Hand-over after the visit to the sports brand, before any design work.

They sell table tennis gear to homes and clubs and want a ball launcher for people who train alone. It stands on the table at the far end and throws balls to the player. We build it under contract and they sell it under their name: 30,000 a year.

What it must do:
- Take 40 mm balls (up to 40.6 mm), 100 at a filling, and throw 30 to 70 a minute.
- Give topspin and backspin. The top setting must carry a ball past the far end of a 2.74 m table without a bounce.
- Spread the shots from side to side, up to 25 sweeps a minute, over at least 1 m at the player's end.
- Release the ball 200 to 300 mm above the table. The player must be able to tilt the shot up or down by at least 4 degrees by hand.
- Take commands from the player's end of the table, and show its settings.

Use is indoors, by children too. Setting up and clearing a jam must need no tools. People will grab the top and twist it, running or not: allow 3 N·m.

Everything goes into their shelf carton, 500 × 320 × 220 mm inside, padding included. Complete mass is 1.5 kg at most, without the 100 balls. It runs from the plug-in supply they already buy: 9 V, 22.5 W, with a 5.5 × 2.1 mm barrel plug.

Price aim: 24 dollars ex works, complete with supply, and tooling paid back within two years. They will compare us with two other factories, so tooling counts.

Our side: we have moulding, painting, printing and assembly lines, and a small press shop. Regular suppliers cover toolmaking, die casting, turned parts, sheet metal, springs, rubber, foam, textiles, motors, circuit boards and packaging.

The designer's answer:

**What the shot and the player's hands ask**

1. Ball speed. From 250 mm up and rising at 8°, a ball that lands 2.74 m away needs √(9.81 × 2.74² / (2 × 0.635 × 0.981)) = 7.7 m/s before drag. I want rim speed near twice that, to cover drag and slip.
2. Other loads. A full load is 100 × 2.7 g = 0.27 kg. The hand's 3 N·m is far above anything the machine needs for itself, so the sweep drive must be able to give way.

**Three sections that pack into 220 mm**

3. A one-piece body about 480 mm high and 279 mm across fits the carton's length but not its 220 mm height. I split it into a flared base, a core with all the drives, and a flared hopper. Straight-sided sections would not nest; flared horns do, with one standing 30 mm above the other.
4. With 9 mm of padding above and below, 202 mm is left. Less the 30 mm step and the hooks' 4.3 mm, a horn can be 167.7 mm high at most; I make it 167 mm, with a 279 mm rim.
5. The price aim settles the next choice: base and hopper are the same horn from one mould, turned over. Two different horns would need a second mould of that size. Four hooks on the neck lock with a 10° twist into the sweep plate or the deck, and click past a 0.6 mm pip.

**Two wheels, one above the other**

6. One wheel against a fixed pad is cheaper. But the ball would roll along the pad at half the rim speed, 14.7 / 2 = 7.3 m/s, which is too slow, and its spin could not be reversed. Two wheels with separate speeds give both spins.
7. The wheels are 35 mm across on centres 73 mm apart, so the gap is 38 mm. A 40.6 mm ball first touches them acos(36.5 / 37.8) = 15° before the nip, so the tread needs a friction coefficient above 0.27. Natural rubber suits. The tread is a hollow tyre, so a weak motor can still draw in a waiting ball: I estimate 5 mN·m against 8 at the driver's current limit.
8. Each wheel sits directly on the 2 mm shaft of a size 280 motor, whose bushes are the only bearings. With an estimated 3.6 N from the ball at 9 mm from the bush boss, the shaft sees 3.6 × 9 / 0.785 = 41 MPa. At speed the tread swells and presses harder, but even three times that stays below the 200 MPa or so that plain steel bears in endless bending.

**One ball at a time**

9. A turning disc with a single 50 mm notch passes one ball a turn, so 30 to 70 rpm gives the feed rate directly. A full load drags on it with about 2.65 N × 0.3 × 45 mm = 0.036 N·m. The 120:1 gear motor is rated at 0.05 and peaks at 0.17. It lies between deck and disc, in height that the ball in the notch takes up anyway.
10. A finger under the disc pushes the ball to a 44 mm square hole. An 18 mm fence and a rail keep a second ball from wedging against the motor. The ball then rolls round a quarter-circle chute, 42 mm clear before the wheels.

**Sweeping without a sensor**

11. Swinging only the exit would need a moving joint in the ball's path. I swing core and hopper together on the plate, so every motor lead rides along and only the supply's cord flexes.
12. A reversing motor needs end switches. A crank that turns one way needs none: a 10 mm throw, 45 mm from the pivot, gives asin(10 / 45) = 12.8° each way.
13. The moving 1.14 kg rests on three rollers. Axle friction asks 11.2 N × 0.3 × 3/11 × 54 mm = 0.049 N·m; with inertia I allow 0.07. At the crank's worst point that is 0.07 × 10 / 35 = 0.02 N·m, against 0.06 rated.
14. With a solid slot, 3 N·m by hand at mid-swing would put at least 3 / 0.055 × 0.010 = 0.55 N·m on a gearbox that stalls at 0.25. So the slot is the gap between two legs of a preloaded spring. It holds to 0.19 N·m, then spreads until lugs meet at 13.6°. The lugs take the rest: 3 / 0.064 / 2 = 23 N each. Even one alone, with 47 N at 9 mm, sees 47 × 9 / 97 = 4 MPa at its root; ABS yields near 40.

**Power, commands and access**

15. The wheels start first, each limited to 1.15 A. With 0.1 A for the logic that is 2.4 A of the supply's 2.5 A. Once feed and sweep run, at 0.45 and 0.25 A, two stalled wheels would make it 3.1 A, so the controller then holds each wheel to 0.8 A, which makes 2.4 A again. That doesn't slow their recovery. Even a wheel that threw a ball at 10 m/s alone would lose 0.0027 × 10 × 0.0175 / (2.1 × 10⁻⁶) = 225 rad/s, or 2150 rpm. At 8000 rpm, 1500 below its idling speed, it takes 0.3 A, so it would then ask for 0.3 × 3650 / 1500 = 0.73 A. The power socket is soldered to the main board and reached through a well in the rear shell.
16. A bought infrared card remote sends the commands. Children will handle it, and a fingernail would free the coin cell of the plain kind, so I order one whose tray is screwed shut. The receiver and four digits face the player, on a board that stands on the floor, so no lead goes to the front shell.
17. The front shell snaps on and pulls off by hand, and the right frame is cut back there so that a finger reaches the wheels. The feed disc pulls off its shaft.

**How the pieces are made**

- ABS, injection moulded: horn, sweep plate, floor, two frames, two shells, feed disc, motor clamp, tilt stand. Walls are mostly 2 mm with 0.7° draft. The chassis is split down the ball's path so that the curved chute opens to the draw. Blades through windows in the horn's flange form the barbs, so that mould needs no slides.
- Acetal, moulded: crank and rollers, which slide or turn dry. PA6, moulded: wheel hubs, pressed on knurled shafts.
- Natural rubber, compression moulded: treads. Spring steel wire, coiled: sweep spring.
- Die cut: polycarbonate front panel, foam motor pads, and the foam collar, two strips glued face to face and bent into a hoop with their joints apart.
- FR4, etched and reflowed: main board and display board.
- Bought: motors, supply, remote, display, infrared receiver, connectors, pivot washer and 29 tapping screws.

**Order of assembly and service**

1. Press the wheel motors into the left frame; add pads and clamps.
2. Press on the wheels with their treads, backing the shafts through the clamps.
3. Close the right frame, screw it, and add the main board.
4. Fit sweep motor and crank to the floor, and screw the floor on from below.
5. Add the plate with its rollers and spring, then the pivot washer and screw.
6. Fit feed motor and display board; lay the leads in their forks and notches, and plug them in. The three lead plugs have two, three and four ways, so each fills only its own socket.
7. Screw on the rear shell, press on the disc, stick the panel on the front shell and snap the shell on.

The user twists on the two horns and sets the collar on the hopper's rim. For service, four screws free the rear shell.

**Check against the brief**

- 100 balls: met with the collar. The hopper alone holds 4.3 l above the disc, and 4.3 × 0.6 / 0.0335 = 77 balls. The carton stops a taller horn, so a loose collar on the rim holds the other 23. They take 23 × 0.0335 / 0.6 = 1.28 l, or 22 mm of its height. It stands 45 mm above the rim and adds 2.6 l, so 100 balls fit even if they fill only 100 × 0.0335 / 6.9 = 49% of the room.
- 30 to 70 balls a minute: to be tested. The drive is fast enough, but each stall costs a moment, and double balls or a jam with dusty balls may occur. After a stall the disc backs off 30° and tries again.
- Both spins: provided by separate wheel speeds; to be tested.
- Past the far end: to be tested. Rim speed is 14.7 m/s, and I expect the ball to leave at nearly 10.
- Sweep: met, 25 a minute. With the pivot 2.6 m from the far end, the spread is 2 × 2.6 × 0.228 = 1.19 m.
- Release height: met, 167 + 82.5 = 250 mm, and at most 270 on the tilt stand.
- Tilt: met. The stand's top step gives 26 / 279, or 5.3°, under either side of the base.
- Commands and readout: provided; range to be tested.
- 3 N·m twist: missed. The lugs take it by calculation, but in the unlocking direction only the 0.6 mm pips hold the hopper and the base, and either may come undone. A finger-released catch at each joint must block that turn; it has to suit the one horn that serves both joints and be tested at 3 N·m, and it adds to the tooling. A hard push on the hopper can still lift the core's rear by about 2 mm (estimate), so the crank pin and the spring's post are long enough to stay engaged.
- No tools: met for setting up and for reaching a jam. Pull-off force is to be tested. Clearing a jam safely is missed: no switch stops the wheels when the front shell is off, so the user must unplug first. The front shell must hold down a switch that stops all the motors when it comes off. Its place and stroke have to be worked out so that its push doesn't cock the shell on its two snaps, and the wheels' run-down has to be timed.
- Use by children: open. With the shell on, a finger still reaches the running wheels through the 55 mm exit, about 25 mm in. A guard that leaves only the ball's path free has to be worked out, and a touch at full speed tested.
- Carton: met, provided that the catches do not hold the nested horns apart. Nested horns, with their hooks and the collar round them, and core need about 444 × 286 × 201 mm, which leaves 9 mm of padding above and below. The small items go beside the core. The collar slips over the nested horns, which narrow above their rims.
- Mass: met, 1.33 kg as modelled, which leaves 0.17 kg for the switch, the catches and the guard.
- Supply: met in play, with at most 2 × 0.3 + 0.45 + 0.25 + 0.1 = 1.4 A. At the start, and when both wheels stall in play, only 0.1 A is spare, so the wheels' limits may lie at most 4% high; the drivers' tolerance has to be worked out, and the limits lowered to suit. If the feed disc stalls with them, at up to 1 A, the draw passes 2.5 A until the controller stops feed and sweep. It must hold each wheel to 0.5 A meanwhile, which makes 2.35 A; to be tested.
- Price and tooling: not costed; both sums are due before release. The shared horn mould, the sweep without switches and the stock gear motors serve them; the collar, the switch, the catches and the guard count against them.

**Next steps**

The model below still lacks the switch, the catches and the guard.

1. Work out, build and try all three; they hold up the release.

design.py (build123d, millimetres) builds the pieces and their assembly, and ends with product, the parts list, where each made piece names the folder of its shop programs. Its other words: bodies: what moves as one, the first standing still; joins: how the copies of a body hold; joints: a tree, each at 0 in the pose drawn; after: joints that move first; loose: taken away before the rest moves; loops: pins that close a linkage; couples: gears, screws, belts and cables; cables: drawn only; order: each copy with the way it comes from, and how far; show: about six seconds of the product at work; along: threaded on before the wire is fixed; beside: lies by the product; planet: wheels on a carrier; carries: the load of its use; yearly: how many are made in a year; spec: the ratings, loads, sizes and flows of such a product; turn: leaves its place by turning; drives: what moves each axis; tools: tool points with their payload. Part 1 of 2:

FILE: design.py
"""Set up, it is an hourglass 482 mm high: base horn, plate, core, hopper horn. The loose collar on top adds 45. The core's pieces are built round the
middle of the plate's underside, with the exit toward -y."""

import math

from build123d import *


# Mouldings
WALL = 2
DRAFT = 0.7
PLAY = 0.3
BOSS_D = 6.5
ROOT_R = 0.5  # in inside corners
BALL_D = 40

# Tapping screws: diameter, length
CASE_SCREW = (2.9, 9.5)
GEARBOX_SCREW = (2.9, 25)
SMALL_SCREW = (2.2, 6.5)
PIVOT_SCREW = (3.5, 9.5)
PILOT_D = {2.2: 1.7, 2.9: 2.3, 3.5: 2.8}
CLEAR_D = {2.2: 2.4, 2.9: 3.2}
WELL_D, WELL_BOSS_D = 6.2, 9.6  # counterbore for a case screw's head, and the tube round it

# Horns
RIM_R, NECK_R, HORN_H = 139.5, 79, 167
RIM_LIP = 1.5
NEST = 30  # one horn stands this far above the other when they are stacked
HORN_OUTSIDE = [(RIM_R, RIM_LIP), (126.2, 15), (110, 40), (93, 80), (84.2, 112), (81, HORN_H - NEST), (NECK_R, HORN_H)]
HORN_INSIDE = [(138, 0), (123.6, 15), (107.7, 40), (90.9, 80), (82.2, 112), (NECK_R, HORN_H - NEST), (77.1, HORN_H - WALL)]
FLANGE_R = 73

# Twist locks: four hooks enter stepped slots and turn clockwise
HOOK_R, HOOK_W, HOOK_T, BARB = 70.5, 10, 2, 2
HOOK_GRIP = WALL + PLAY
HOOK_EAR = 3
SLOT_HALF = 5  # half the angle of a slot's wide part
TWIST = 10
DECK_ENTRY = 49  # where the hooks go in
PLATE_ENTRY = 58
DETENT, DETENT_ROOM = 0.6, 0.8  # the pip's height, and the room that a hook has to spring past it

# Core
WAIST_R = 76.5
PLATE_H, SHELL_Z, DECK_Z = 5, 6, 148
WAIST_Z = (SHELL_Z + DECK_Z) / 2
SEAM = 0.1
EXIT_D, EXIT_Z = 55, 82.5

# Front panel
PANEL_W, PANEL_H, PANEL_T, PANEL_Z = 73, 37, 0.5, 33
PAD_Y, PAD_EDGE = -74, 1.5
PAD_BLEND, PAD_FLARE = 6, 2  # where the pad lies below the skin, its border slopes out to meet it
PAD_BACK_Y = PAD_Y + PANEL_T + WALL
DIGITS_AT = (15, 22.5)
DIGITS_WINDOW, DIGITS_ROOM = (29, 10), 0.8
EYE_AT, EYE_WINDOW = (-3, 38.5), (5, 8)

# Latches of the front shell
TAB_W, TAB_T, CATCH = 20, 1.6, 0.9
TOP_TAB_END, TOP_CATCH_Y = -59.5, -63.5
LOW_TAB_END, LOW_CATCH_Y = -61, -63.5
BRIDGE_W, BRIDGE_Y = 28, (-71, -57)
LEDGE_X, LEDGE = 50, (8, 1.8)
TOP_LEDGE_Y, TOP_LEDGE_Z = -57.5, 143

# Deck
DECK_T = 2.3  # at the webs; the underside rises from there by the draft
RING_R, RING_H = 59, 2.5
ENTRY_Y, ENTRY_CORNER, ENTRY_LEAD = 49, 8, 1.5  # the entry hole is as wide as the chute
FENCE_Y, FENCE_H = (33, 66), 18  # with the rail, it keeps a second ball from wedging against the feed motor
RAIL_Y, RAIL_L, RAIL_ANGLE = 50, 17, 214  # from the fence to the motor's can
LEAD_SLOT = (9, 5.5)  # passes the feed motor's plug

# Frames
WEB_X = 22
WEB_OUT = WEB_X + WALL
WEB_FRONT_Y, WEB_CUT_Y, WEB_REAR_Y = -61, -26, 64
CHUTE_R, CHUTE_W, CHUTE_T = 70, 44, 1.6
CHUTE_AT = (ENTRY_Y - CHUTE_R, DECK_Z)  # centre of the chute's quarter circle
GUIDE_H = 1  # narrows the chute to 42 before the wheels
TIES = [(-55, 136), (10, 133), (52, 70), (-20, 26)]
TIE_SPIGOT, TIE_STEP = 1.5, 8  # the left boss reaches past the seam, and widens to a tube behind its thread
FOOT_X, FOOT_Y, FOOT_H = 25.5, (-4, 44), 10
REAR_SCREW_Z = (30, 97)
KEY_Y, KEY_H = 12, 3

# Motor leads
WIRE_D, WIRE_GRIP = 1.2, 1  # the insulation, and the slits that hold it
WIRE_NOTCH_AT, WIRE_NOTCH = (58.5, 46), (8, 3)  # the leads cross the webs in notches that open to the rear
WEB_FORKS = {"upper": ((5, 108), (0, 1, 0)), "lower": ((5, 44), (0, 1, 0)), "feed": ((38, 100), (0, 0, -1))}  # on the left web, and the way that each pair runs
FLOOR_FORK, FORK_H = (16, 20), 5

# Throwing wheels
WHEEL_D, WHEEL_W, WHEEL_GAP = 35, 16, 38
TREAD_T, TREAD_STRETCH = 2.6, 0.6
HUB_D, HUB_SEAT_D, HUB_BOSS_D, HUB_RIM_T = 26, 21, 6, 1.3
SHOT_ANGLE, NIP_BACK = 8, 40  # the shot rises through the middle of the exit
MOTOR_X = -11  # front face of both wheel motors
VENT_BACK, VENT_R = 7, 3  # the pockets are open from this far behind the shafts
COLLAR_H, CLAMP_PITCH, CLAMP_W = 8, 32, 13
CRUSH_R, CRUSH_BITE, CRUSH_PITCH = 0.7, 0.1, 8  # ribs that grip the can in its pocket
MOTOR_PAD, MOTOR_PAD_R, MOTOR_PAD_NIP = (14, 17, 3), 2, 1

# Size 280 motor
CAN_D, CAN_FLATS, CAN_L, CAN_CAP = 24.2, 18.3, 30.8, 6
CAN_BOSS_D, CAN_BOSS_H = 8, 2
CAN_SHAFT_D, CAN_SHAFT_L = 2, 10
KNURL_D, KNURL_ROOT_D, KNURL_L, KNURL_TEETH = 2.1, 1.9, 6.5, 12
CAN_TAG_X, CAN_TAG_L = 8, 3.5
CLAMP_X = MOTOR_X - CAN_L - MOTOR_PAD[2] + MOTOR_PAD_NIP

# TT gear motor
TT_L, TT_W, TT_T = 37.6, 22.5, 18.8
TT_NOSE, TT_LUG, TT_SLEEVE, TT_TAIL = 11.3, 14.3, 8, -56
TT_SHAFT_D, TT_FLATS, TT_OUT = 5.4, 3.7, 9
TT_HOLES = [(-20.5, 8.75), (-20.5, -8.75)]
TT_PEG_X = -11
TT_TAG_Y = 8.2
SHAFT_SLACK = 0.1  # a hub's socket clears the shaft
CRANK_GRIP, DISC_GRIP = 0.2, 0.08  # its crush ribs bite on the flats; the disc pulls off by hand

# Feeder
FEED_ANGLE, FEED_PAD = -34, 1  # the gear motor's can points to the rear left
DISC_D, DISC_DOME, DISC_ANGLE = 136, 1, 215  # it turns anticlockwise, so that a ball meets the entry hole before the motor
NOTCH_D, NOTCH_R = 50, 58
SCOOP_H, SCOOP_SPREAD, SCOOP_R, SCOOP_ANGLE = 8, 42, 60, -42  # the edge that follows the notch rises, and parts the pile from the ball below
STIR_ANGLE, STIR_R, STIR_W, STIR_H = -29, 59, 13, 8
FINGER_ANGLE, FINGER_R, FINGER_W, FINGER_Z = -26, 54, (6, 4), 26  # its tip, this far above the deck, pushes the ball just over its middle
SHAFT_HUB_D, SHAFT_HUB_H = 9, 8
DISC_Z = DECK_Z + FEED_PAD + TT_T + TT_OUT

# Floor and sweep
FLOOR_R, FLOOR_Z, FLOOR_FLAT_Y = 76, 14, PAD_BACK_Y + 0.5
FLOOR_TOP = FLOOR_Z + WALL
SKIRT_Z = 8.2
CRANK_Y, CRANK_THROW, CRANK_PIN_D = 45, 10, 5  # swings the core 12.8 degrees each way
SWEEP_PAD_Z = 22
CRANK_Z = SWEEP_PAD_Z - TT_OUT - WALL
SWING = math.degrees(math.asin(CRANK_THROW / CRANK_Y))
PLATE_RIB_H, PIN_LIFT = 1.5, 1
SPRING_WIRE, SPRING_R, SPRING_TURNS, SPRING_PITCH = 1.5, 10.75, 2, 1.7
SPRING_PRELOAD = 35  # degrees, 0.19 N m; the sweep asks 0.07
SPRING_POST_Y, SPRING_TIP_Y = 62, 67
SPRING_RISE = 4  # degrees; the lower leg climbs to the upper one's level, so that the pin keeps it when the core rocks on its pivot
SPRING_POST_TOP, SPRING_LAND, SPRING_RAMP = 12, 1.4, 12  # the post keeps the legs when they lift with the pin
SPRING_LEG_X = (CRANK_PIN_D + 0.2 + SPRING_WIRE) / 2
SPRING_BITE = 0.1  # each leg is drawn this far into the post that it pinches
SPRING_Z = WALL + PLATE_RIB_H + SPRING_WIRE / 2 + 0.08  # the start of the coil; the lower leg climbs from there
SPRING_TOP = SPRING_Z + SPRING_TURNS * SPRING_PITCH + SPRING_WIRE / 2
STOP_R, STOP_SPAN, STOP_GAP = (62.8, 65.2), 14, 0.6  # when the base is twisted on, the spring gives until these lugs meet, just beyond the swing
STOP_Z = (5, 10)
SPIGOT_D, HUB_Z, HUB_TOP, HUB_ROOM_D = 8, 5, 10, 14
SPIGOT_Z = HUB_Z - 0.5
WASHER = (11, 3.7, 0.8)
ROLLER_D, ROLLER_W, AXLE_D, AXLE_L = 11, 5, 3, 12
ROLLER_R, ROLLER_ANGLES = 54, (30, 150, 270)
ROLLER_Z = FLOOR_Z - ROLLER_D / 2

# Boards, in their own coordinates
BOARD_T = 1.6
MAIN_BOARD, MAIN_AT, MAIN_POST_H = (64, 58), (26, 82), 7.5
MAIN_HOLES = [(u, v) for u in (-28, 28) for v in (-25, 25)]
LEAD_SOCKETS = {"wheels": (-12, -23, 4), "feed": (0.5, -23, 2), "sweep": (10.5, -23, 3)}
LEAD_PITCH, LEAD_PLUG_H = 2.5, 9.8  # JST XH
PLUG_GRIP = 0.04
MAIN_RIBBON = (-27.5, -11)
RIBBON_WAYS, RIBBON_PITCH, RIBBON_PLUG_H = 10, 1.25, 5.7  # Molex PicoBlade
DISPLAY_BOARD, DISPLAY_Y = (66, 33), PAD_BACK_Y + 4.4
PILLAR_X, PILLAR_Y, PILLAR_W, PILLAR_H = 28.5, -62, 7, 32  # on the floor, for the display board
DISPLAY_HOLES = [(-PILLAR_X, 11.5), (PILLAR_X, 11.5), (PILLAR_X, -11.5)]
DISPLAY_RIBBON = (-20, 5.5)
DIGITS_SIZE, DIGIT_PITCH = (30.2, 10, 6), 7.3  # four digits of 0.28 inch
PIN_PITCH, DIGIT_ROWS, EYE_LEGS = 2.54, 7.62, 6
DIGITS_ON_BOARD = (-DIGITS_AT[0], DIGITS_AT[1] - PANEL_Z)
EYE_ON_BOARD = (-EYE_AT[0], EYE_AT[1] - PANEL_Z)

# Board socket DC-005 for a 5.5 x 2.1 barrel plug, its mouth toward +x
SOCKET_AT = (19, -12)  # its rear terminal, on the main board
SOCKET_L, SOCKET_W, SOCKET_H, SOCKET_BLOCK = 14.5, 9, 11, 3.5
SOCKET_FRONT, SOCKET_AXIS = 13.7, 6.5
SOCKET_TAGS = [(0, 0, 90), (6, 0, 90), (3, 4.7, 0)]  # centre pin, sleeve and switch: place and angle
SOCKET_WELL_D = 11  # in the rear shell, round the plug
BARREL_D, BARREL_L, PLUG_L = 5.5, 9.5, 28

# What comes with the robot
STAND_STEPS, STAND_TREAD, STAND_W = (9, 17, 26), 18, 50
REMOTE = (52, 86, 6.5)
REMOTE_KEYS = [(x, y) for x in (-17, 17) for y in (25, 15, 5, -5, -15)] + [(-6, 25)]
TRAY = (24, 24, 3.4)
TRAY_SCREW_AT, TRAY_SCREW_D = (-9, -40), 3  # its head, in a corner that the coin cell leaves free
BALL_COLLAR_R = (136, RIM_R - 0.5, 143)  # inside, where it grips round the hopper's rim, and outside
BALL_COLLAR_H, BALL_COLLAR_SKIRT = 45, 12  # above the rim, and below it
ADAPTER, RELIEF_L, RELIEF_Y = (68, 35, 43), 18, 6
ADAPTER_SEAM_Y, ADAPTER_GRIP = 4, (58, 5.5, 0.8)

# Where things stand
HORNS_AT, BASE_ANGLE, HOPPER_ANGLE = (212, -60), 38, 18
REMOTE_AT, REMOTE_ANGLE = (13.5, -144), -13.5
ADAPTER_AT, ADAPTER_ANGLE = (-85, -112), 26
BALLS_AT = [(57, -86), (68, -124.6)]
STAND_AT = (268, 110)
COLLAR_AT = (-215, 190)
COIL_AT, COIL_SIZE, COIL_ANGLE, COIL_TURNS = (-115, -68), (33, 22), 60, 7

UP = (Align.CENTER, Align.CENTER, Align.MIN)
DOWN = (Align.CENTER, Align.CENTER, Align.MAX)


def polar(r, angle):
    return r * math.cos(math.radians(angle)), r * math.sin(math.radians(angle))


def lean(length):
    """How far a drafted face leans in over this length."""
    return length * math.tan(math.radians(DRAFT))


def wheel_centre(side):
    """y and z of the lower (-1) or the upper (1) wheel."""
    back, drop = polar(NIP_BACK, SHOT_ANGLE)
    rise, aft = polar(side * (WHEEL_D + WHEEL_GAP) / 2, SHOT_ANGLE)
    return -WAIST_R + back + aft, EXIT_Z - drop + rise


def facing_front(y):
    """A sketch plane with the core's x and z, whose normal points to the front."""
    return Plane.XZ.offset(-y)


WHEELS = [wheel_centre(-1), wheel_centre(1)]
FEED_MOTOR = Location((0, 0, DECK_Z + FEED_PAD), (0, 0, FEED_ANGLE))
SWEEP_MOTOR = Plane((0, CRANK_Y, SWEEP_PAD_Z + TT_T), x_dir=(0, 1, 0), z_dir=(0, 0, -1)).location
MAIN_PLACE = Plane((WEB_OUT + MAIN_POST_H, *MAIN_AT), x_dir=(0, 1, 0), z_dir=(1, 0, 0)).location
DISPLAY_PLACE = Plane((0, DISPLAY_Y, PANEL_Z), x_dir=(-1, 0, 0), z_dir=(0, 1, 0)).location
SOCKET_PLACE = MAIN_PLACE * Pos(*SOCKET_AT, BOARD_T)
PLUG_PLACE = SOCKET_PLACE * Location((SOCKET_FRONT, 0, SOCKET_AXIS), (0, 90, 0))


def spot(place, *point):
    """A point of a placed piece, in the core's coordinates."""
    return tuple((place * Pos(*point)).position)


FEED_SCREWS = [spot(FEED_MOTOR, x, y, 0)[:2] for x, y in TT_HOLES]
SWEEP_SCREWS = [spot(SWEEP_MOTOR, x, y, 0)[:2] for x, y in TT_HOLES]
LEAD_HOLE = spot(FEED_MOTOR, TT_TAIL - 7, 0, 0)[:2]
CLAMP_SCREWS = [(y, z + side * CLAMP_PITCH / 2) for y, z in WHEELS for side in (-1, 1)]
FOOT_SCREWS = [(side * FOOT_X, y) for side in (-1, 1) for y in FOOT_Y]
REAR_SCREWS = [(side * FOOT_X, z) for side in (-1, 1) for z in REAR_SCREW_Z]
WELL_X, WELL_Y, WELL_Z = spot(PLUG_PLACE, 0, 0, PLAY)


# Features that many pieces share


def post(at, way, d, length, mode=Mode.ADD):
    """A drafted boss, or with SUBTRACT a drafted pocket."""
    with Locations(Plane(at, z_dir=way)):
        Cone(d / 2, d / 2 - lean(length), length, align=UP, mode=mode)


def bore(at, way, d, depth):
    with Locations(Plane(at, z_dir=way)):
        Cylinder(d / 2, depth, align=UP, mode=Mode.SUBTRACT)


def pilot(at, way, screw, depth):
    """The hole that a tapping screw forms its thread in, with a lead-in."""
    d = PILOT_D[screw[0]]
    bore(at, way, d, depth)
    with Locations(Plane(at, z_dir=way)):
        Cone(d / 2 + 0.3, d / 2, 0.4, align=UP, mode=Mode.SUBTRACT)


def rib(plane, at, size, height, mode=Mode.ADD):
    """A drafted block that stands on a plane; a negative height stands it on the plane's back."""
    with BuildSketch(plane) as root:
        with Locations(at):
            Rectangle(*size)
    extrude(root.sketch, height, taper=DRAFT, mode=mode)


def wire_fork(at, way, along):
    """Two prongs that grip a pair of leads by its insulation, so that no pull reaches the solder tags."""
    for side in (-1, 1):
        rib(Plane(at, x_dir=along, z_dir=way), (0, side * (WIRE_GRIP + WALL) / 2), (3, WALL), FORK_H)


def sector(inner, outer, start, end):
    """Part of a ring, between two angles."""
    with BuildSketch(mode=Mode.PRIVATE) as face:
        with BuildLine():
            arcs = [CenterArc((0, 0), r, start, end - start) for r in (inner, outer)]
            Line(arcs[0] @ 0, arcs[1] @ 0)
            Line(arcs[0] @ 1, arcs[1] @ 1)
        make_face()
    return face.sketch


def stop_lug(angle, root, tip):
    """One of the curved lugs that limit the core's turn on the plate."""
    sections = []
    for z in (root, tip):
        inset = lean(abs(z - root))
        half = STOP_SPAN / 2 - math.degrees(inset / STOP_R[0])
        sections.append(Plane.XY.offset(z) * sector(STOP_R[0] + inset, STOP_R[1] - inset, angle - half, angle + half))
    loft(sections, ruled=True)


def flatted(d, flats):
    """A circle with two flats across x: a TT shaft, or a motor's can."""
    with BuildSketch(mode=Mode.PRIVATE) as face:
        Circle(d / 2)
        Rectangle(flats, d + 1, mode=Mode.INTERSECT)
    return face.sketch


def shaft_socket(z, way, grip):
    """The push fit for a TT shaft (5.4 with flats of 3.7) whose tip lies at z; the mouth has a lead-in."""
    with BuildSketch(mode=Mode.PRIVATE) as fit:
        add(flatted(TT_SHAFT_D + SHAFT_SLACK, TT_FLATS + SHAFT_SLACK))
        with GridLocations(TT_FLATS - grip + 1, TT_SHAFT_D / 2 - 0.3, 2, 2):
            Circle(0.5, mode=Mode.SUBTRACT)
    extrude(Plane.XY.offset(z) * fit.sketch, SHAFT_HUB_H, dir=(0, 0, way), mode=Mode.SUBTRACT)
    with Locations(Plane((0, 0, z + way * SHAFT_HUB_H), z_dir=(0, 0, -way))):
        Cone(TT_SHAFT_D / 2 + 0.3, TT_FLATS / 2 - 0.2, 1, align=UP, mode=Mode.SUBTRACT)


def lock_slots(entry, way):
    """Four slots for a horn's hooks: wide where they enter, then narrow, with a pip that the hook clicks past."""
    inner, narrow, wide = HOOK_R - PLAY, HOOK_R + HOOK_T + DETENT_ROOM, HOOK_R + HOOK_T + BARB + 2 * PLAY
    locked = entry + way * TWIST
    with BuildSketch(mode=Mode.PRIVATE) as slots:
        for turn in range(0, 360, 90):
            add(sector(inner, wide, turn + entry - SLOT_HALF, turn + entry + SLOT_HALF))
            add(sector(inner, narrow, *sorted((turn + entry, turn + locked + way * (SLOT_HALF - 0.5)))))
        with PolarLocations(inner + DETENT - 1, 4, locked - way * SLOT_HALF):
            Circle(1, mode=Mode.SUBTRACT)
    return slots.sketch


def waist(inset, bottom=SHELL_Z, top=DECK_Z):
    """The core's concave body, with its skin moved in by inset."""
    with BuildPart(mode=Mode.PRIVATE) as body:
        with BuildSketch(Plane.XZ):
            with BuildLine():
                end = NECK_R - inset
                Spline((end, SHELL_Z), (WAIST_R - inset, WAIST_Z), (end, DECK_Z))
                ends = [(end, DECK_Z), (end, top), (0, top), (0, bottom), (end, bottom), (end, SHELL_Z)]
                Polyline(*dict.fromkeys(ends))
            make_face()
        revolve(axis=Axis.Z)
    return body.part


def under_deck(drop=0):
    """The room below the deck, whose underside rises from each web by the draft."""
    root, far = DECK_Z - DECK_T - drop, 2 * NECK_R
    roof = [(WEB_X, root), (WEB_OUT, root), (far, root + lean(far - WEB_OUT))]
    with BuildPart(mode=Mode.PRIVATE) as room:
        with BuildSketch(Plane.XZ):
            Polygon((-far, -far), (far, -far), *roof[::-1], (0, root + lean(WEB_X)), *[(-x, z) for x, z in roof], align=None)
        extrude(amount=far, both=True)
    return room.part


# Horns, plate and shells


def make_horn():
    """Base and hopper alike: the mouth on z = 0, the hooks on the neck's flange."""
    with BuildPart() as horn:
        with BuildSketch(Plane.XZ):
            with BuildLine():
                Spline(*HORN_OUTSIDE)
                Polyline(HORN_OUTSIDE[-1], (FLANGE_R, HORN_H), (FLANGE_R, HORN_H - WALL), HORN_INSIDE[-1])
                Spline(*HORN_INSIDE)
                Polyline(HORN_INSIDE[0], (RIM_R, 0), HORN_OUTSIDE[0])
            make_face()
        revolve(axis=Axis.Z)
        with BuildSketch(Plane.XY.offset(HORN_H - WALL)):  # roots
            with PolarLocations(HOOK_R + 2, 4):
                Rectangle(4, HOOK_W + 2 * HOOK_EAR)
        extrude(amount=WALL)
        with BuildSketch(Plane.XY.offset(HORN_H - WALL)):  # windows for the steel that forms the barbs
            with PolarLocations(HOOK_R + HOOK_T + (BARB + PLAY) / 2, 4):
                Rectangle(BARB + PLAY, HOOK_W + 2 * PLAY)
        extrude(amount=WALL, mode=Mode.SUBTRACT)
        with BuildSketch(Plane.XY.offset(HORN_H)):  # stems
            with PolarLocations(HOOK_R + HOOK_T / 2, 4):
                Rectangle(HOOK_T, HOOK_W)
        extrude(amount=HOOK_GRIP, taper=DRAFT)
        with BuildSketch(Plane.XY.offset(HORN_H + HOOK_GRIP)):  # barbs
            with PolarLocations(HOOK_R + (HOOK_T + BARB) / 2, 4):
                Rectangle(HOOK_T + BARB - 2 * lean(HOOK_GRIP), HOOK_W - 2 * lean(HOOK_GRIP))
        extrude(amount=WALL, taper=5)
    return horn.part


def land_height(y):
    """A land for the sweep spring's rising leg, which bears on its inner edge."""
    return PLATE_RIB_H + (y - SPRING_LAND / 2 - SPRING_R) * math.tan(math.radians(SPRING_RISE))


def make_sweep_plate():
    """The pale tray that locks on the base horn."""
    room, hub, sleeve = HUB_ROOM_D / 2, HUB_ROOM_D / 2 + WALL, (SPIGOT_D + PLAY) / 2
    with BuildPart() as plate:
        with BuildSketch(Plane.XZ) as section:
            Polygon((room, 0), (NECK_R, 0), (NECK_R - lean(PLATE_H), PLATE_H), (NECK_R - WALL + lean(PLATE_H), PLATE_H), (NECK_R - WALL, WALL),
                    (hub, WALL), (hub - lean(HUB_Z), HUB_Z + WALL), (sleeve + WALL, HUB_Z + WALL), (sleeve + WALL - 0.1, HUB_TOP),
                    (sleeve + 0.5, HUB_TOP), (sleeve, HUB_TOP - 0.5), (sleeve, HUB_Z), (room - lean(HUB_Z), HUB_Z), align=None)
            fillet(section.vertices().filter_by(lambda v: v.Y in (WALL, HUB_Z) and v.X > room - 1), ROOT_R)
        revolve(axis=Axis.Z)
        start, end, tray = hub - 1, HOOK_R - 2, Plane.XY.offset(WALL)
        for angle in range(0, 360, 60):
            rib(tray.rotated((0, 0, angle)), ((start + end) / 2, 0), (end - start, 1.2), PLATE_RIB_H)
        grip = 2 * (SPRING_LEG_X + SPRING_BITE) - SPRING_WIRE
        rib(tray, (0, SPRING_POST_Y), (grip + 2 * lean(SPRING_Z), 2.4), SPRING_POST_TOP - WALL)  # the sweep spring's legs close on this post
        knee_y = SPRING_R + SPRING_LEG_X + 1
        rib(tray, (SPRING_LEG_X, knee_y), (4, SPRING_LAND), land_height(knee_y))  # and the lower one lies on two lands
        for z, reach in ((0, SPRING_RAMP), (land_height(SPRING_POST_Y), SPRING_LEG_X + 1)):  # a ramp leads it back on to the outer
            with BuildSketch(tray.offset(z)):
                with Locations((0, SPRING_POST_Y)):
                    Rectangle(reach, SPRING_LAND - 2 * lean(z), align=(Align.MIN, Align.CENTER))
        loft()
        for angle in ROLLER_ANGLES:  # forks for the rollers' axles
            for side in (-1, 1):
                rib(tray.rotated((0, 0, angle)), (ROLLER_R + side * (ROLLER_W / 2 + PLAY + WALL / 2), 0), (WALL, 8), ROLLER_Z + AXLE_D - 0.5 - WALL)
            with BuildSketch(Plane((*polar(ROLLER_R, angle), ROLLER_Z), x_dir=(0, 0, 1), z_dir=(*polar(1, angle), 0))):
                Circle((AXLE_D + 0.25) / 2)
                Rectangle(AXLE_D, AXLE_D + 0.25, align=(Align.MIN, Align.CENTER))
            extrude(amount=AXLE_L / 2, both=True, mode=Mode.SUBTRACT)
        for middle in (turn + side * (STOP_SPAN + SWING + STOP_GAP) for turn in (0, 180) for side in (-1, 1)):
            stop_lug(middle, WALL, STOP_Z[1])
        extrude(lock_slots(PLATE_ENTRY, 1), WALL, mode=Mode.SUBTRACT)
    return plate.part


def make_sweep_spring():
    """A scissor spring on the plate's hub, wound up until its crossed legs close on the post: the crank pin runs between them

    It sweeps the core like a solid slot, but a hand that twists the core spreads it, and the crank never takes over 0.09 N m.
    """
    with BuildPart() as spring:
        with BuildLine() as path:
            coil = Helix(SPRING_PITCH, SPRING_TURNS * SPRING_PITCH, SPRING_R)
            for end, way, rise in ((coil @ 0, -(coil % 0), SPRING_RISE), (coil @ 1, coil % 1, 0)):
                out = Vector(1, 0, 0).rotate(Axis.Y, -rise)
                knee = TangentArc(end, end + (way + out) * SPRING_LEG_X, tangent=way) @ 1
                leg = Line(knee, knee + out * (SPRING_TIP_Y - knee.X) / out.X)
        with BuildSketch(Plane(leg @ 1, z_dir=leg % 1)):
            Circle(SPRING_WIRE / 2)
        sweep(path=path.wire(), is_frenet=True)
    return spring.part


def pad_outline(y, grow):
    with BuildSketch(facing_front(y), mode=Mode.PRIVATE) as face:
        with Locations((0, PANEL_Z)):
            RectangleRounded(PANEL_W + 2 * grow, PANEL_H + 2 * grow, 2 + grow)
    return face.sketch


def pad_recess(y, grow):
    """The room in front of the pad, which widens as it comes forward."""
    with BuildPart(mode=Mode.PRIVATE) as recess:
        loft([pad_outline(y, grow), pad_outline(y - PAD_BLEND, grow + PAD_FLARE)], ruled=True)
    return recess.part


def front_skin():
    """The front shell's outer body, with the flat pad that carries the panel."""
    with BuildPart(mode=Mode.PRIVATE) as skin:
        add(waist(0))
        extrude(pad_outline(PAD_Y + 16, PAD_EDGE + lean(16)), 16, taper=DRAFT)
        add(pad_recess(PAD_Y, PAD_EDGE), mode=Mode.SUBTRACT)
        extrude(pad_outline(PAD_Y, 0.2), -PANEL_T, mode=Mode.SUBTRACT)
    return skin.part


def front_room():
    """The front shell's hollow; the ledges left in it rest on the floor and in the webs, so that neither tab can sink off its catch"""
    with BuildPart(mode=Mode.PRIVATE) as room:
        add(waist(WALL, SHELL_Z - 1, DECK_Z + 1))
        add(pad_recess(PAD_BACK_Y, PAD_EDGE + WALL - 0.7), mode=Mode.SUBTRACT)
        extrude(pad_outline(PAD_BACK_Y + 16, PAD_EDGE - WALL + lean(16)), 16, taper=DRAFT)
        for side in (-1, 1):
            rib(facing_front(-66), (side * LEDGE_X, FLOOR_TOP + LEDGE[1] / 2), LEDGE, -16, Mode.SUBTRACT)
            rib(facing_front(-76), (side * (WEB_OUT + 1), TOP_LEDGE_Z), LEDGE, -76 - TOP_LEDGE_Y, Mode.SUBTRACT)
    return room.part


def make_front_shell():
    """Snaps over the front of the core by a tab at the top and one at the bottom; both catches are 45 degree ramps, so a pull at the exit takes it off. No lead goes to it."""
    root = -NECK_R + 1.2
    with BuildPart() as shell:
        add(front_skin())
        add(front_room(), mode=Mode.SUBTRACT)
        split(bisect_by=facing_front(-SEAM), keep=Keep.TOP)
        bore((0, -NECK_R - 1, EXIT_Z), (0, 1, 0), EXIT_D, 15)
        with BuildSketch(facing_front(PAD_BACK_Y)):
            with Locations(DIGITS_AT):
                Rectangle(DIGITS_SIZE[0] + 2 * DIGITS_ROOM, DIGITS_SIZE[1] + 2 * DIGITS_ROOM)
            with Locations(EYE_AT):
                SlotOverall(EYE_WINDOW[1] + 1, EYE_WINDOW[0] + 1, rotation=90)
        extrude(amount=WALL, mode=Mode.SUBTRACT)
        for z, way, end in ((DECK_Z, -1, TOP_TAB_END), (SHELL_Z, 1, LOW_TAB_END)):  # the two tabs, flush with the rims
            with BuildSketch(facing_front(root)):
                with Locations((0, z + way * TAB_T / 2)):
                    Rectangle(TAB_W, TAB_T)
            with BuildSketch(facing_front(end)):
                with Locations((0, z + way * (TAB_T - lean(end - root)) / 2)):
                    Rectangle(TAB_W - 2 * lean(end - root), TAB_T - lean(end - root))
            loft()
        with BuildSketch(Plane.YZ):  # barb under the deck's bridge
            Polygon((TOP_CATCH_Y, DECK_Z), (TOP_TAB_END, DECK_Z), (TOP_CATCH_Y + CATCH + 0.7, DECK_Z + CATCH + 0.1), (TOP_CATCH_Y + CATCH + 0.1, DECK_Z + CATCH + 0.1), align=None)
        extrude(amount=TAB_W / 2 - 0.5, both=True)
        with Locations((0, LOW_CATCH_Y - 1.5, SHELL_Z)):  # eye for the floor's tooth
            Box(TAB_W / 2, 3.6, TAB_T, align=UP, mode=Mode.SUBTRACT)
    return shell.part


def make_rear_shell():
    """Screwed to the frames under the deck's rim."""
    with BuildPart() as room:
        add(waist(WALL, SHELL_Z - 1, DECK_Z + 1))
        for x, z in REAR_SCREWS:
            post((x, NECK_R, z), (0, -1, 0), WELL_BOSS_D + 0.3, NECK_R - WEB_REAR_Y, Mode.SUBTRACT)
        post((WELL_X, NECK_R, WELL_Z), (0, -1, 0), SOCKET_WELL_D + 2 * WALL, NECK_R - WELL_Y, Mode.SUBTRACT)
        for side in (-1, 1):
            rib(facing_front(20), (side * (WAIST_R - WALL), WAIST_Z), (4.2, 12), 20, Mode.SUBTRACT)
    with BuildPart() as shell:
        add(waist(0))
        add(room.part, mode=Mode.SUBTRACT)
        add(under_deck(SEAM), mode=Mode.INTERSECT)
        split(bisect_by=facing_front(SEAM), keep=Keep.BOTTOM)
        for side in (-1, 1):  # tongues that line up the front shell
            rib(facing_front(SEAM), (side * (WAIST_R - WALL - 1.1), WAIST_Z), (1.4, 11), 4)
        for x, z in REAR_SCREWS:
            post((x, NECK_R, z), (0, -1, 0), WELL_D + 0.3, NECK_R - WEB_REAR_Y - WALL, Mode.SUBTRACT)
            bore((x, WEB_REAR_Y, z), (0, 1, 0), CLEAR_D[CASE_SCREW[0]], WALL)
        post((WELL_X, NECK_R, WELL_Z), (0, -1, 0), SOCKET_WELL_D, NECK_R - WELL_Y, Mode.SUBTRACT)
    return shell.part


def make_front_panel():
    """Self-adhesive film, with windows for the digits and the infrared receiver."""
    with BuildPart() as panel:
        with BuildSketch():
            RectangleRounded(PANEL_W, PANEL_H, 2)
            with Locations((DIGITS_AT[0], DIGITS_AT[1] - PANEL_Z)):
                RectangleRounded(*DIGITS_WINDOW, 0.5, mode=Mode.SUBTRACT)
            with Locations((EYE_AT[0], EYE_AT[1] - PANEL_Z)):
                SlotOverall(EYE_WINDOW[1], EYE_WINDOW[0], rotation=90, mode=Mode.SUBTRACT)
        extrude(amount=PANEL_T)
    return panel.part


# Frames and floor


def latch_tunnel():
    """The right half of the notch and tunnel in which the front shell's top tab catches."""
    lip, groove, floor, end = DECK_Z + 0.1, DECK_Z + CATCH + 0.35, DECK_Z - 2 * DECK_T, TOP_TAB_END + 0.7
    with BuildPart(mode=Mode.PRIVATE) as tunnel:
        with BuildSketch(Plane.YZ):
            Polygon((-NECK_R - 2, floor), (end, floor), (end, groove + 0.1), (TOP_CATCH_Y - 0.15, groove + 0.1), (TOP_CATCH_Y - 0.15, lip + 0.1), (-NECK_R - 2, lip + 0.1), align=None)
        extrude(amount=BRIDGE_W / 2 - 1.6, taper=DRAFT)
        with Locations((TAB_W / 2 + PLAY, BRIDGE_Y[0] + 1.6, DECK_Z)):  # cheek that guides the tab
            Box(BRIDGE_W, BRIDGE_W, BRIDGE_W, align=(Align.MIN, Align.MAX, Align.CENTER), mode=Mode.SUBTRACT)
    return tunnel.part


def entry_hole():
    """The chute's mouth in the deck, with a lead-in all round."""
    rows = [(DECK_Z - DECK_T, 0), (DECK_Z - ENTRY_LEAD, 0), (DECK_Z, ENTRY_LEAD), (DECK_Z + 2 * RING_H, ENTRY_LEAD + PLAY)]
    with BuildPart(mode=Mode.PRIVATE) as hole:
        for z, grow in rows:
            with BuildSketch(Plane.XY.offset(z)):
                with Locations((0, ENTRY_Y)):
                    RectangleRounded(2 * (WEB_X + grow), CHUTE_W + 2 * grow, ENTRY_CORNER + grow)
        loft(ruled=True)
    return hole.part


def frame_half(front_edge):
    """What both frames share, on the right of the seam: half the deck, a web, half the chute, and the feet."""
    with BuildPart(mode=Mode.PRIVATE) as deck:
        with BuildSketch(Plane.XY.offset(DECK_Z)):
            Circle(NECK_R)
            Rectangle(2 * NECK_R, NECK_R, align=(Align.CENTER, Align.MAX), mode=Mode.SUBTRACT)
            Circle(NECK_R - WALL - PLAY)  # the front shell's rim stands round the front half
        extrude(amount=-2 * DECK_T)
        add(under_deck(), mode=Mode.SUBTRACT)
        with BuildSketch(Plane.XZ):  # raised ring
            Polygon((RING_R - WALL, DECK_Z), (RING_R, DECK_Z), (RING_R - 0.2, DECK_Z + RING_H), (RING_R - WALL + 0.2, DECK_Z + RING_H), align=None)
        revolve(axis=Axis.Z)
        rib(Plane.XY.offset(DECK_Z), (0, sum(BRIDGE_Y) / 2), (BRIDGE_W, BRIDGE_Y[1] - BRIDGE_Y[0]), RING_H)
        split(bisect_by=Plane.YZ, keep=Keep.TOP)
        add(latch_tunnel(), mode=Mode.SUBTRACT)
    inner, outer = CHUTE_R - CHUTE_W / 2, CHUTE_R + CHUTE_W / 2
    chute_plane = Plane.YZ.offset(WEB_X) * Pos(*CHUTE_AT)
    with BuildPart(mode=Mode.PRIVATE) as frame:
        add(deck.part)
        with BuildSketch(Plane.YZ.offset(WEB_X)):  # the web and all below the deck
            rear = CHUTE_AT[0] + outer + CHUTE_T
            Polygon(*front_edge, (front_edge[-1][0], FLOOR_TOP), (WEB_REAR_Y, FLOOR_TOP), (WEB_REAR_Y, 104), (rear - 1.7, 126), (rear - 0.25, 139), (rear + 0.1, DECK_Z - 1), align=None)
            with Locations(WIRE_NOTCH_AT):  # the leads click in through a slit with a flared mouth
                SlotOverall(*WIRE_NOTCH, mode=Mode.SUBTRACT)
                Rectangle(WIRE_NOTCH[0], WIRE_GRIP, align=(Align.MIN, Align.CENTER), mode=Mode.SUBTRACT)
            with Locations((WEB_REAR_Y, WIRE_NOTCH_AT[1])):
                RegularPolygon(WIRE_D, 4, mode=Mode.SUBTRACT)
            with Locations((KEY_Y, FLOOR_TOP)):
                Rectangle(WALL + PLAY, 2 * (KEY_H + PLAY), mode=Mode.SUBTRACT)
            seat, end = TOP_LEDGE_Z - LEDGE[1] / 2 + 0.1, TOP_LEDGE_Y + 0.5  # notch for the front shell's upper ledge, with a lead-in
            Polygon((WEB_FRONT_Y, seat - 0.8), (WEB_FRONT_Y + 1.2, seat), (end, seat), (end, seat + WALL), (WEB_FRONT_Y, seat + WALL + 0.3), align=None, mode=Mode.SUBTRACT)
        extrude(amount=WALL, dir=(1, 0, 0))
        extrude(chute_plane * sector(outer, outer + CHUTE_T, 270, 359.3), -WEB_X, taper=DRAFT)  # the wall that the ball rolls on
        extrude(chute_plane * sector(inner - WALL, inner, 295, 358.7), -WEB_X, taper=DRAFT)
        extrude(chute_plane * sector(CHUTE_R - 0.7, CHUTE_R + 0.7, 270, 320), -GUIDE_H)
        add(entry_hole(), mode=Mode.SUBTRACT)
        low, high = TIES[-1][1] + 4, CHUTE_AT[1] - outer - 0.5  # a baffle keeps dust from the wheels off the sweep motor
        rib(Plane.YZ.offset(WEB_X), (CHUTE_AT[0] + 1.2, (low + high) / 2), (1.8, high - low), -WEB_X)
        reach = FOOT_X + BOSS_D / 2 - WEB_OUT
        for y in FOOT_Y:
            rib(Plane.YZ.offset(WEB_OUT), (y, FLOOR_TOP), (BOSS_D, 2 * FOOT_H), reach)
            pilot((FOOT_X, y, FLOOR_TOP), (0, 0, 1), CASE_SCREW, FOOT_H - 1.7)
        for z in REAR_SCREW_Z:
            rib(Plane.YZ.offset(WEB_OUT), (WEB_REAR_Y, z), (2 * FOOT_H, BOSS_D), reach)
            with Locations((WEB_OUT, WEB_REAR_Y, z)):
                Box(reach, FOOT_H, BOSS_D, align=(Align.MIN, Align.MIN, Align.CENTER), mode=Mode.SUBTRACT)
            pilot((FOOT_X, WEB_REAR_Y, z), (0, -1, 0), CASE_SCREW, FOOT_H - 1.7)
        split(bisect_by=Plane.XY.offset(FLOOR_TOP), keep=Keep.TOP)
    return frame.part


def make_right_frame():
    """Carries the main board; its web is cut back so that a finger reaches the wheels."""
    with BuildPart() as frame:
        add(frame_half([(WEB_FRONT_Y, DECK_Z - 1), (WEB_FRONT_Y, 128), (WEB_CUT_Y, 110)]))
        extrude(Plane.XY.offset(DECK_Z) * lock_slots(DECK_ENTRY, -1), -DECK_T - 0.1, mode=Mode.SUBTRACT)
        for y, z in TIES:  # tubes for the screws that tie the frames together
            post((WEB_X, y, z), (-1, 0, 0), WELL_BOSS_D + 0.5, WEB_X)
            post((WEB_OUT, y, z), (-1, 0, 0), WELL_D + 0.5, WEB_OUT - TIE_SPIGOT - WALL, Mode.SUBTRACT)
            bore((0, y, z), (1, 0, 0), BOSS_D, TIE_SPIGOT)
            bore((0, y, z), (1, 0, 0), CLEAR_D[CASE_SCREW[0]], TIE_SPIGOT + WALL)
        for u, v in MAIN_HOLES:
            post(spot(MAIN_PLACE, u, v, -MAIN_POST_H), (1, 0, 0), BOSS_D - 0.5, MAIN_POST_H)
            pilot(spot(MAIN_PLACE, u, v, 0), (-1, 0, 0), CASE_SCREW, MAIN_POST_H + 0.9)
    return frame.part


def can_outline(x, centre, grow):
    with BuildSketch(Plane.YZ.offset(x), mode=Mode.PRIVATE) as face:
        with Locations(centre):
            add(flatted(CAN_D + 2 * grow, CAN_FLATS + 2 * grow), rotation=90)
    return face.sketch


def pocket_vent(y, z, reach=WAIST_R / 2):
    """A motor's pocket is open to the front and toward the ball, and the can cools there."""
    way, back, end = math.copysign(1, EXIT_Z - z), y + VENT_BACK, MOTOR_X - 0.6
    with BuildPart(mode=Mode.PRIVATE) as vent:
        with BuildSketch(Plane.XY.offset(z + way * WALL)) as plan:
            Polygon((-WEB_X, back), (-WEB_X - lean(reach), back - reach), (end + lean(reach), back - reach), (end, back), align=None)
            fillet(plan.vertices().group_by(Axis.Y)[-1].sort_by(Axis.X)[-1], VENT_R)
        extrude(amount=CAN_FLATS / 2 + 1.5, dir=(0, 0, way))
    return vent.part


def crush_ribs(y, z, length):
    """Along a pocket: two on each flat and one on each arc, pointed toward its mouth."""
    stand = CRUSH_R - CRUSH_BITE
    with Locations(Plane.YZ.offset(MOTOR_X) * Pos(y, z)):
        for ribs in (GridLocations(CRUSH_PITCH, CAN_FLATS + 2 * stand, 2, 2), GridLocations(CAN_D + 2 * stand, 0, 2, 1)):
            with ribs:
                Cylinder(CRUSH_R, length, align=DOWN)
                with Locations((0, 0, -length)):
                    Cone(CRUSH_R / 5, CRUSH_R, 1.5, align=DOWN)


def make_left_frame():
    """Carries both wheel motors in pockets, and on its deck the feed motor and the fence and rail beside the entry hole."""
    collar_x = -WEB_OUT - COLLAR_H
    pocket = MOTOR_X - collar_x
    with BuildPart() as frame:
        add(frame_half([(WEB_FRONT_Y, DECK_Z - 1)]))
        mirror(about=Plane.YZ, mode=Mode.REPLACE)
        extrude(Plane.XY.offset(DECK_Z) * lock_slots(DECK_ENTRY, -1), -DECK_T - 0.1, mode=Mode.SUBTRACT)
        for y, z in TIES:
            post((-WEB_X, y, z), (1, 0, 0), WELL_BOSS_D + 0.5, WEB_X - TIE_STEP)
            post((-TIE_STEP, y, z), (1, 0, 0), BOSS_D, TIE_STEP + TIE_SPIGOT)
            post((-WEB_OUT, y, z), (1, 0, 0), WELL_D + 0.5, WEB_OUT - TIE_STEP - WALL, Mode.SUBTRACT)
            pilot((TIE_SPIGOT, y, z), (-1, 0, 0), CASE_SCREW, 8.5)
        for y, z in WHEELS:
            extrude(can_outline(-WEB_X, (y, z), WALL + 0.3), WEB_X + MOTOR_X + WALL, taper=DRAFT)
            extrude(can_outline(-WEB_OUT, (y, z), WALL + 0.3), -COLLAR_H, taper=DRAFT)
            extrude(can_outline(collar_x, (y, z), 0.1 + lean(pocket)), pocket, taper=DRAFT, mode=Mode.SUBTRACT)
            extrude(can_outline(collar_x, (y, z), 0.9), 0.8, taper=45, mode=Mode.SUBTRACT)  # lead-in
            bore((MOTOR_X, y, z), (1, 0, 0), CAN_BOSS_D + 0.2, WALL)
            crush_ribs(y, z, pocket - 2.5)
            add(pocket_vent(y, z), mode=Mode.SUBTRACT)
        for (y, z), along in WEB_FORKS.values():
            wire_fork((-WEB_OUT, y, z), (-1, 0, 0), along)
        for y, z in CLAMP_SCREWS:
            post((-WEB_OUT, y, z), (-1, 0, 0), BOSS_D, -CLAMP_X - WEB_OUT)
            post((-WEB_X, y, z), (-1, 0, 0), 3, -CLAMP_X - WEB_X - 10, Mode.SUBTRACT)
            pilot((CLAMP_X, y, z), (1, 0, 0), CASE_SCREW, 8.3)
        seat = Plane(FEED_MOTOR).offset(-FEED_PAD)
        for side in (-1, 1):  # cradle of the feed motor
            rib(seat, (-16, side * (TT_W / 2 + 1.1)), (12, 1.6), 3)
        rib(seat, (-3.5, 0), (1.6, 5), FEED_PAD)
        bore(spot(FEED_MOTOR, TT_PEG_X, 0, 0), (0, 0, -1), 4.5, FEED_PAD + DECK_T)
        for x, y in FEED_SCREWS:
            post((x, y, DECK_Z), (0, 0, 1), BOSS_D - 1, FEED_PAD)
            for end in (x - 3, x + 3):  # the boss under the deck grows out of the web
                rib(Plane.YZ.offset(-WEB_X - WALL / 2), (y, DECK_Z - 4), (6, 6), end + WEB_X + WALL / 2)
            if (span := x - 3 + WEB_X) > 3:  # and is cored out from above where it is long
                rib(seat.rotated((0, 0, -FEED_ANGLE)), (span / 2 - WEB_X, y), (span, 2.8), -5, Mode.SUBTRACT)
            pilot((x, y, DECK_Z + FEED_PAD), (0, 0, -1), GEARBOX_SCREW, 6.7)
        with BuildSketch(Plane.XY.offset(DECK_Z)):
            with Locations(LEAD_HOLE):
                RectangleRounded(*LEAD_SLOT, 1.2, rotation=FEED_ANGLE + 90)
        extrude(amount=-DECK_T, mode=Mode.SUBTRACT)
        fence_x, foot = -WEB_X - WALL / 2, DECK_Z - ENTRY_LEAD
        rib(Plane.XY.offset(foot), (fence_x, sum(FENCE_Y) / 2), (WALL, FENCE_Y[1] - FENCE_Y[0]), FENCE_H + ENTRY_LEAD)
        rib(Plane((fence_x - 0.3, RAIL_Y, DECK_Z), x_dir=(*polar(1, RAIL_ANGLE), 0), z_dir=(0, 0, 1)), (RAIL_L / 2, 0), (RAIL_L, 1.8), FENCE_H)
    return frame.part


def floor_outline(z, inset):
    with BuildSketch(Plane.XY.offset(z), mode=Mode.PRIVATE) as face:
        Circle(FLOOR_R - inset)
        split(bisect_by=facing_front(FLOOR_FLAT_Y + inset), keep=Keep.BOTTOM)
    return face.sketch


def make_floor():
    """Closes the core below, runs on the rollers, and carries the pivot, the sweep motor and the display board"""
    top = Plane.XY.offset(FLOOR_TOP)
    with BuildPart() as floor:
        extrude(floor_outline(FLOOR_TOP, 0), SKIRT_Z - FLOOR_TOP, taper=DRAFT)
        extrude(floor_outline(SKIRT_Z, WALL - 0.2), FLOOR_Z - SKIRT_Z, taper=DRAFT, mode=Mode.SUBTRACT)
        with BuildSketch(Plane.XZ):  # spigot
            r = SPIGOT_D / 2
            Polygon((0, SPIGOT_Z), (r - 0.4, SPIGOT_Z), (r, SPIGOT_Z + 0.4), (r, HUB_TOP), (r + 0.1, FLOOR_Z), (0, FLOOR_Z), align=None)
        revolve(axis=Axis.Z)
        fillet(floor.edges().filter_by_position(Axis.Z, FLOOR_Z - 0.1, FLOOR_Z + 0.1), ROOT_R)
        pilot((0, 0, SPIGOT_Z), (0, 0, 1), PIVOT_SCREW, FLOOR_TOP)
        post((0, 0, FLOOR_TOP), (0, 0, -1), SPIGOT_D / 2 + 0.5, WALL + 1, Mode.SUBTRACT)
        post((0, CRANK_Y, FLOOR_TOP), (0, 0, 1), 15, SWEEP_PAD_Z - FLOOR_TOP)
        post((0, CRANK_Y, SWEEP_PAD_Z), (0, 0, -1), SHAFT_HUB_D + 2.2, SWEEP_PAD_Z - FLOOR_Z, Mode.SUBTRACT)
        for x, y in SWEEP_SCREWS:
            post((x, y, FLOOR_TOP), (0, 0, 1), BOSS_D - 0.5, SWEEP_PAD_Z - FLOOR_TOP)
            pilot((x, y, SWEEP_PAD_Z), (0, 0, -1), GEARBOX_SCREW, 7)
        wire_fork((*FLOOR_FORK, FLOOR_TOP), (0, 0, 1), (0, 1, 0))
        with BuildSketch(Plane.XZ):  # collar that keeps the sweep spring's coil down
            with Locations((SPRING_R, FLOOR_Z)):
                Trapezoid(1.6, FLOOR_Z - SPRING_TOP - 0.5, 88, rotation=180, align=(Align.CENTER, Align.MIN))
        revolve(axis=Axis.Z)
        for side in (-1, 1):  # pillars, each with a gusset behind it
            rib(top, (side * PILLAR_X, PILLAR_Y + 1.2), (PILLAR_W, 2.4), PILLAR_H)
            for z, depth in ((FLOOR_TOP, 9), (FLOOR_TOP + PILLAR_H - 1, 0.8)):
                with BuildSketch(Plane.XY.offset(z)):
                    with Locations((side * (PILLAR_X + WALL), PILLAR_Y + 1)):
                        Rectangle(1.8 - 2 * lean(z - FLOOR_TOP), depth, align=(Align.CENTER, Align.MIN))
            loft()
        for u, v in DISPLAY_HOLES:
            face = spot(DISPLAY_PLACE, u, v, BOARD_T)
            post((face[0], PILLAR_Y + 1, face[2]), (0, -1, 0), 5, PILLAR_Y + 1 - face[1])
            pilot(face, (0, 1, 0), SMALL_SCREW, 6)
        for x, y in FOOT_SCREWS:
            bore((x, y, FLOOR_Z), (0, 0, 1), CLEAR_D[CASE_SCREW[0]], WALL)
        for side in (-1, 1):  # rails and keys that locate the webs
            rib(top, (side * (WEB_X - 0.9), 20), (1.4, 80), KEY_H)
            rib(top, (side * (WEB_X + 1.5), KEY_Y), (5, WALL), KEY_H)
        for angle in (0, 180):
            stop_lug(angle, FLOOR_Z, STOP_Z[0])
        tooth_z = SHELL_Z + TAB_T - 0.15 - CATCH
        with BuildSketch(Plane.YZ):  # tooth for the front shell's lower tab, ramped both ways
            Polygon((LOW_CATCH_Y - 3, FLOOR_Z), (LOW_CATCH_Y - 2.9, SKIRT_Z), (LOW_CATCH_Y - 1.2, tooth_z), (LOW_CATCH_Y - 0.8, tooth_z),
                    (LOW_CATCH_Y + 0.1, tooth_z + CATCH), (LOW_CATCH_Y + 0.2, FLOOR_Z), align=None)
        extrude(amount=TAB_W / 4 - 1, both=True)
    return floor.part


# Moving pieces


def scoop_height(x, y):
    """The feed disc's underside above the tip of its shaft: a slight dome, which rises behind the notch."""
    def scoop(u, v):
        return SCOOP_H * math.exp(-(math.dist((u, v), polar(SCOOP_R, SCOOP_ANGLE)) / SCOOP_SPREAD) ** 2)
    return scoop(x, y) - scoop(0, 0) - DISC_DOME * (math.hypot(x, y) / (DISC_D / 2)) ** 2


def disc_surface(lift, reach=DISC_D / 2 + 4):
    steps = [reach * k / 7 for k in range(-7, 8)]
    return Face.make_surface_from_array_of_points([[(x, y, scoop_height(x, y) + lift) for x in steps] for y in steps], tol=0.02)

def make_feed_disc():
    """Pushes on to the feed motor's shaft, whose tip lies at z = 0; the notch is on +x."""
    with BuildPart() as below:
        add(Solid.extrude(disc_surface(WALL / 2), (0, 0, -30)))
    with BuildPart() as ribs:
        for angle in (60, 150, 240):
            rib(Plane.XY.offset(6).rotated((0, 0, angle)), (16, 0), (28, 1.4), -10)
        post((0, 0, 3), (0, 0, -1), SHAFT_HUB_D + 0.2, SHAFT_HUB_H + 3)
        for z, wide, thick in ((SCOOP_H, FINGER_W[0], 3), (DECK_Z + FINGER_Z - DISC_Z, FINGER_W[1], 1.8)):  # the finger under the edge that follows the notch
            with BuildSketch(Plane.XY.offset(z).rotated((0, 0, FINGER_ANGLE))):
                with Locations((FINGER_R, 1 + lean(z))):
                    Rectangle(wide, thick, align=(Align.CENTER, Align.MAX))
        loft()
        add(below.part, mode=Mode.INTERSECT)
    with BuildPart() as stirrer:  # the tab that breaks up the pile, with a gusset at each end
        root = scoop_height(*polar(STIR_R, STIR_ANGLE))
        seat = Plane.XY.offset(root - 2).rotated((0, 0, STIR_ANGLE))
        rib(seat, (STIR_R, 0), (STIR_W, WALL + 0.2), STIR_H + WALL + 2)
        for side in (-1, 1):
            rib(seat, (STIR_R + side * (STIR_W / 2 - 0.9), 1.5), (1.8, 5.2), STIR_H + WALL + 2)
        add(below.part, mode=Mode.SUBTRACT)
    with BuildPart() as disc:
        with BuildSketch(Plane.XY.offset(-10)) as outline:
            Circle(DISC_D / 2)
            with Locations((NOTCH_R, 0)):
                Circle(NOTCH_D / 2, mode=Mode.SUBTRACT)
            fillet(outline.vertices().filter_by(lambda v: v.X > NOTCH_R - 1), 4)
        extrude(amount=30)
        add(Solid.extrude(disc_surface(0), (0, 0, WALL)), mode=Mode.INTERSECT)
        add(ribs.part)
        add(stirrer.part)
        shaft_socket(0, -1, DISC_GRIP)
    return disc.part


def make_wheel_hub():
    """Pressed up to its shoulder on the knurl of a wheel motor's 2 mm shaft. The tread's beads sit on the inner rim, one each side of the outer"""
    rim, seat, half, boss, hole = HUB_D / 2, HUB_SEAT_D / 2, WHEEL_W / 2, HUB_BOSS_D / 2, KNURL_ROOT_D / 2
    shoulder, flank = MOTOR_X + CAN_SHAFT_L, half - TREAD_T
    side = [(rim, WALL / 2), (rim - lean(flank), flank), (rim - HUB_RIM_T + lean(flank), flank), (rim - HUB_RIM_T, WALL / 2),
            (seat + lean(half), WALL / 2), (seat, half - 0.4), (seat - 0.4, half), (seat - HUB_RIM_T, half), (seat - HUB_RIM_T - lean(half), WALL / 2)]
    with BuildPart() as hub:
        with BuildSketch(Plane.XZ):
            Polygon(*side, (hole / 2, WALL / 2), (hole / 2, shoulder), (hole, shoulder), (hole, 0.3 - half), (hole + 0.3, -half), (boss - lean(half), -half), (boss, -WALL / 2),
                    *[(r, -z) for r, z in side[::-1]], align=None)
        revolve(axis=Axis.Z)
    return hub.part


def make_tread():
    """At rest it gives to a 40.5 mm ball with 3.6 N, so 0.005 N m draws in a ball that waits at the nip; at speed its crown swells 0.8 mm and grips harder."""
    with BuildPart() as tread:
        with BuildSketch(Plane.XZ) as section:
            Rectangle(WHEEL_D / 2, WHEEL_W, align=(Align.MIN, Align.CENTER))
            Rectangle(WHEEL_D - 2 * TREAD_T, WHEEL_W - 2 * TREAD_T, mode=Mode.SUBTRACT)
            Rectangle(HUB_SEAT_D - TREAD_STRETCH, WHEEL_W, mode=Mode.SUBTRACT)
            fillet(section.vertices().filter_by(lambda v: v.X > HUB_D / 2), ROOT_R)
        revolve(axis=Axis.Z)
    return tread.part


def make_motor_pad():
    """Foam on a wheel motor's rear bearing; the clamp squeezes it by a third, and so seats a long can or a short one"""
    with BuildPart() as pad:
        with BuildSketch():
            RectangleRounded(*MOTOR_PAD[:2], MOTOR_PAD_R)
            Circle(CAN_BOSS_D / 2, mode=Mode.SUBTRACT)
        extrude(amount=MOTOR_PAD[2])
    return pad.part


def make_motor_clamp():
    """A bar across a wheel motor's pad; the wheel's press backs the shaft through its hole"""
    with BuildPart() as clamp:
        with BuildSketch():
            RectangleRounded(CLAMP_W, CLAMP_PITCH + 9, 3)
        extrude(amount=2 * WALL, taper=DRAFT)
        with BuildSketch(Plane.XY.offset(2 * WALL)):
            RectangleRounded(CLAMP_W - 3, CLAMP_PITCH + 6.4, 1.7)
        extrude(amount=-WALL, taper=DRAFT, mode=Mode.SUBTRACT)
        bore((0, 0, 0), (0, 0, 1), CAN_BOSS_D + 0.2, WALL)
        for side in (-1, 1):
            bore((0, side * CLAMP_PITCH / 2, 0), (0, 0, 1), CLEAR_D[CASE_SCREW[0]], WALL)
    return clamp.part


def make_crank():
    """On the sweep motor's shaft; its pin runs between the sweep spring's legs"""
    with BuildPart() as crank:
        with BuildSketch():
            with Locations((CRANK_THROW / 2, 0)):
                SlotCenterToCenter(CRANK_THROW, SHAFT_HUB_D + 0.6)
        extrude(amount=WALL, taper=2)
        post((0, 0, WALL), (0, 0, 1), SHAFT_HUB_D, SHAFT_HUB_H)
        post((CRANK_THROW, 0, 0), (0, 0, -1), CRANK_PIN_D + 0.1, CRANK_Z - WALL - PIN_LIFT)
        chamfer(crank.edges().group_by(Axis.Z)[0], 0.4)
        post((CRANK_THROW, 0, WALL), (0, 0, -1), CRANK_PIN_D - 3, CRANK_Z - WALL - PIN_LIFT, Mode.SUBTRACT)
        shaft_socket(WALL, 1, CRANK_GRIP)
        bore((0, 0, 0), (0, 0, 1), CLEAR_D[SMALL_SCREW[0]], WALL)
    return crank.part


def make_roller():
    """Crowned, with its axle moulded on"""
    r, half, axle = ROLLER_D / 2, ROLLER_W / 2, AXLE_D / 2
    side = [(r, 0.5), (r - 0.15, half), (r - 1.4, half), (r - 1.5, WALL / 2), (axle + 0.1, WALL / 2), (axle, half), (axle, AXLE_L / 2 - 0.4), (axle - 0.4, AXLE_L / 2), (0, AXLE_L / 2)]
    with BuildPart() as roller:
        with BuildSketch(Plane.XZ) as section:
            Polygon(*side, *[(x, -z) for x, z in side[::-1]], align=None)
            fillet(section.vertices().filter_by(lambda v: abs(v.Y) == WALL / 2), ROOT_R)
        revolve(axis=Axis.Z)
    return roller.part


def make_tilt_stand():
    """Three steps for the base's rim, cored out from below"""
    with BuildPart() as stand:
        for inset, mode in ((0, Mode.ADD), (WALL, Mode.SUBTRACT)):
            for k, height in enumerate(STAND_STEPS):
                length = (len(STAND_STEPS) - k) * STAND_TREAD
                rib(Plane.XY, (0, k * STAND_TREAD / 2), (STAND_W - 2 * inset, length - 2 * inset), height - inset, mode)
    return stand.part


def make_collar():
    """Two foam strips glued face to face and bent into a hoop: the inner one stands on the hopper's rim, the outer one grips round it"""
    inside, seat, outside = BALL_COLLAR_R
    top = BALL_COLLAR_SKIRT + BALL_COLLAR_H
    with BuildPart() as collar:
        with BuildSketch(Plane.XZ):
            Polygon((seat, 0), (outside, 0), (outside, top), (inside, top), (inside, BALL_COLLAR_SKIRT), (seat, BALL_COLLAR_SKIRT), align=None)
        revolve(axis=Axis.Z)
    return collar.part


# Circuit boards


def lead_pins(u, v, ways):
    return [(u + (k - (ways - 1) / 2) * LEAD_PITCH, v) for k in range(ways)]


def ribbon_pins(u, v):
    return [(u, v + (k - (RIBBON_WAYS - 1) / 2) * RIBBON_PITCH) for k in range(RIBBON_WAYS)]


def digit_pins(u, v):
    """Pins 1 to 12 of the display, as the back of its board has them."""
    return [(u + way * (2.5 - k) * PIN_PITCH, v - way * DIGIT_ROWS / 2) for way in (1, -1) for k in range(6)]


def eye_pins(u, v):
    return [(u + k * PIN_PITCH, v + EYE_LEGS) for k in (-1, 0, 1)]
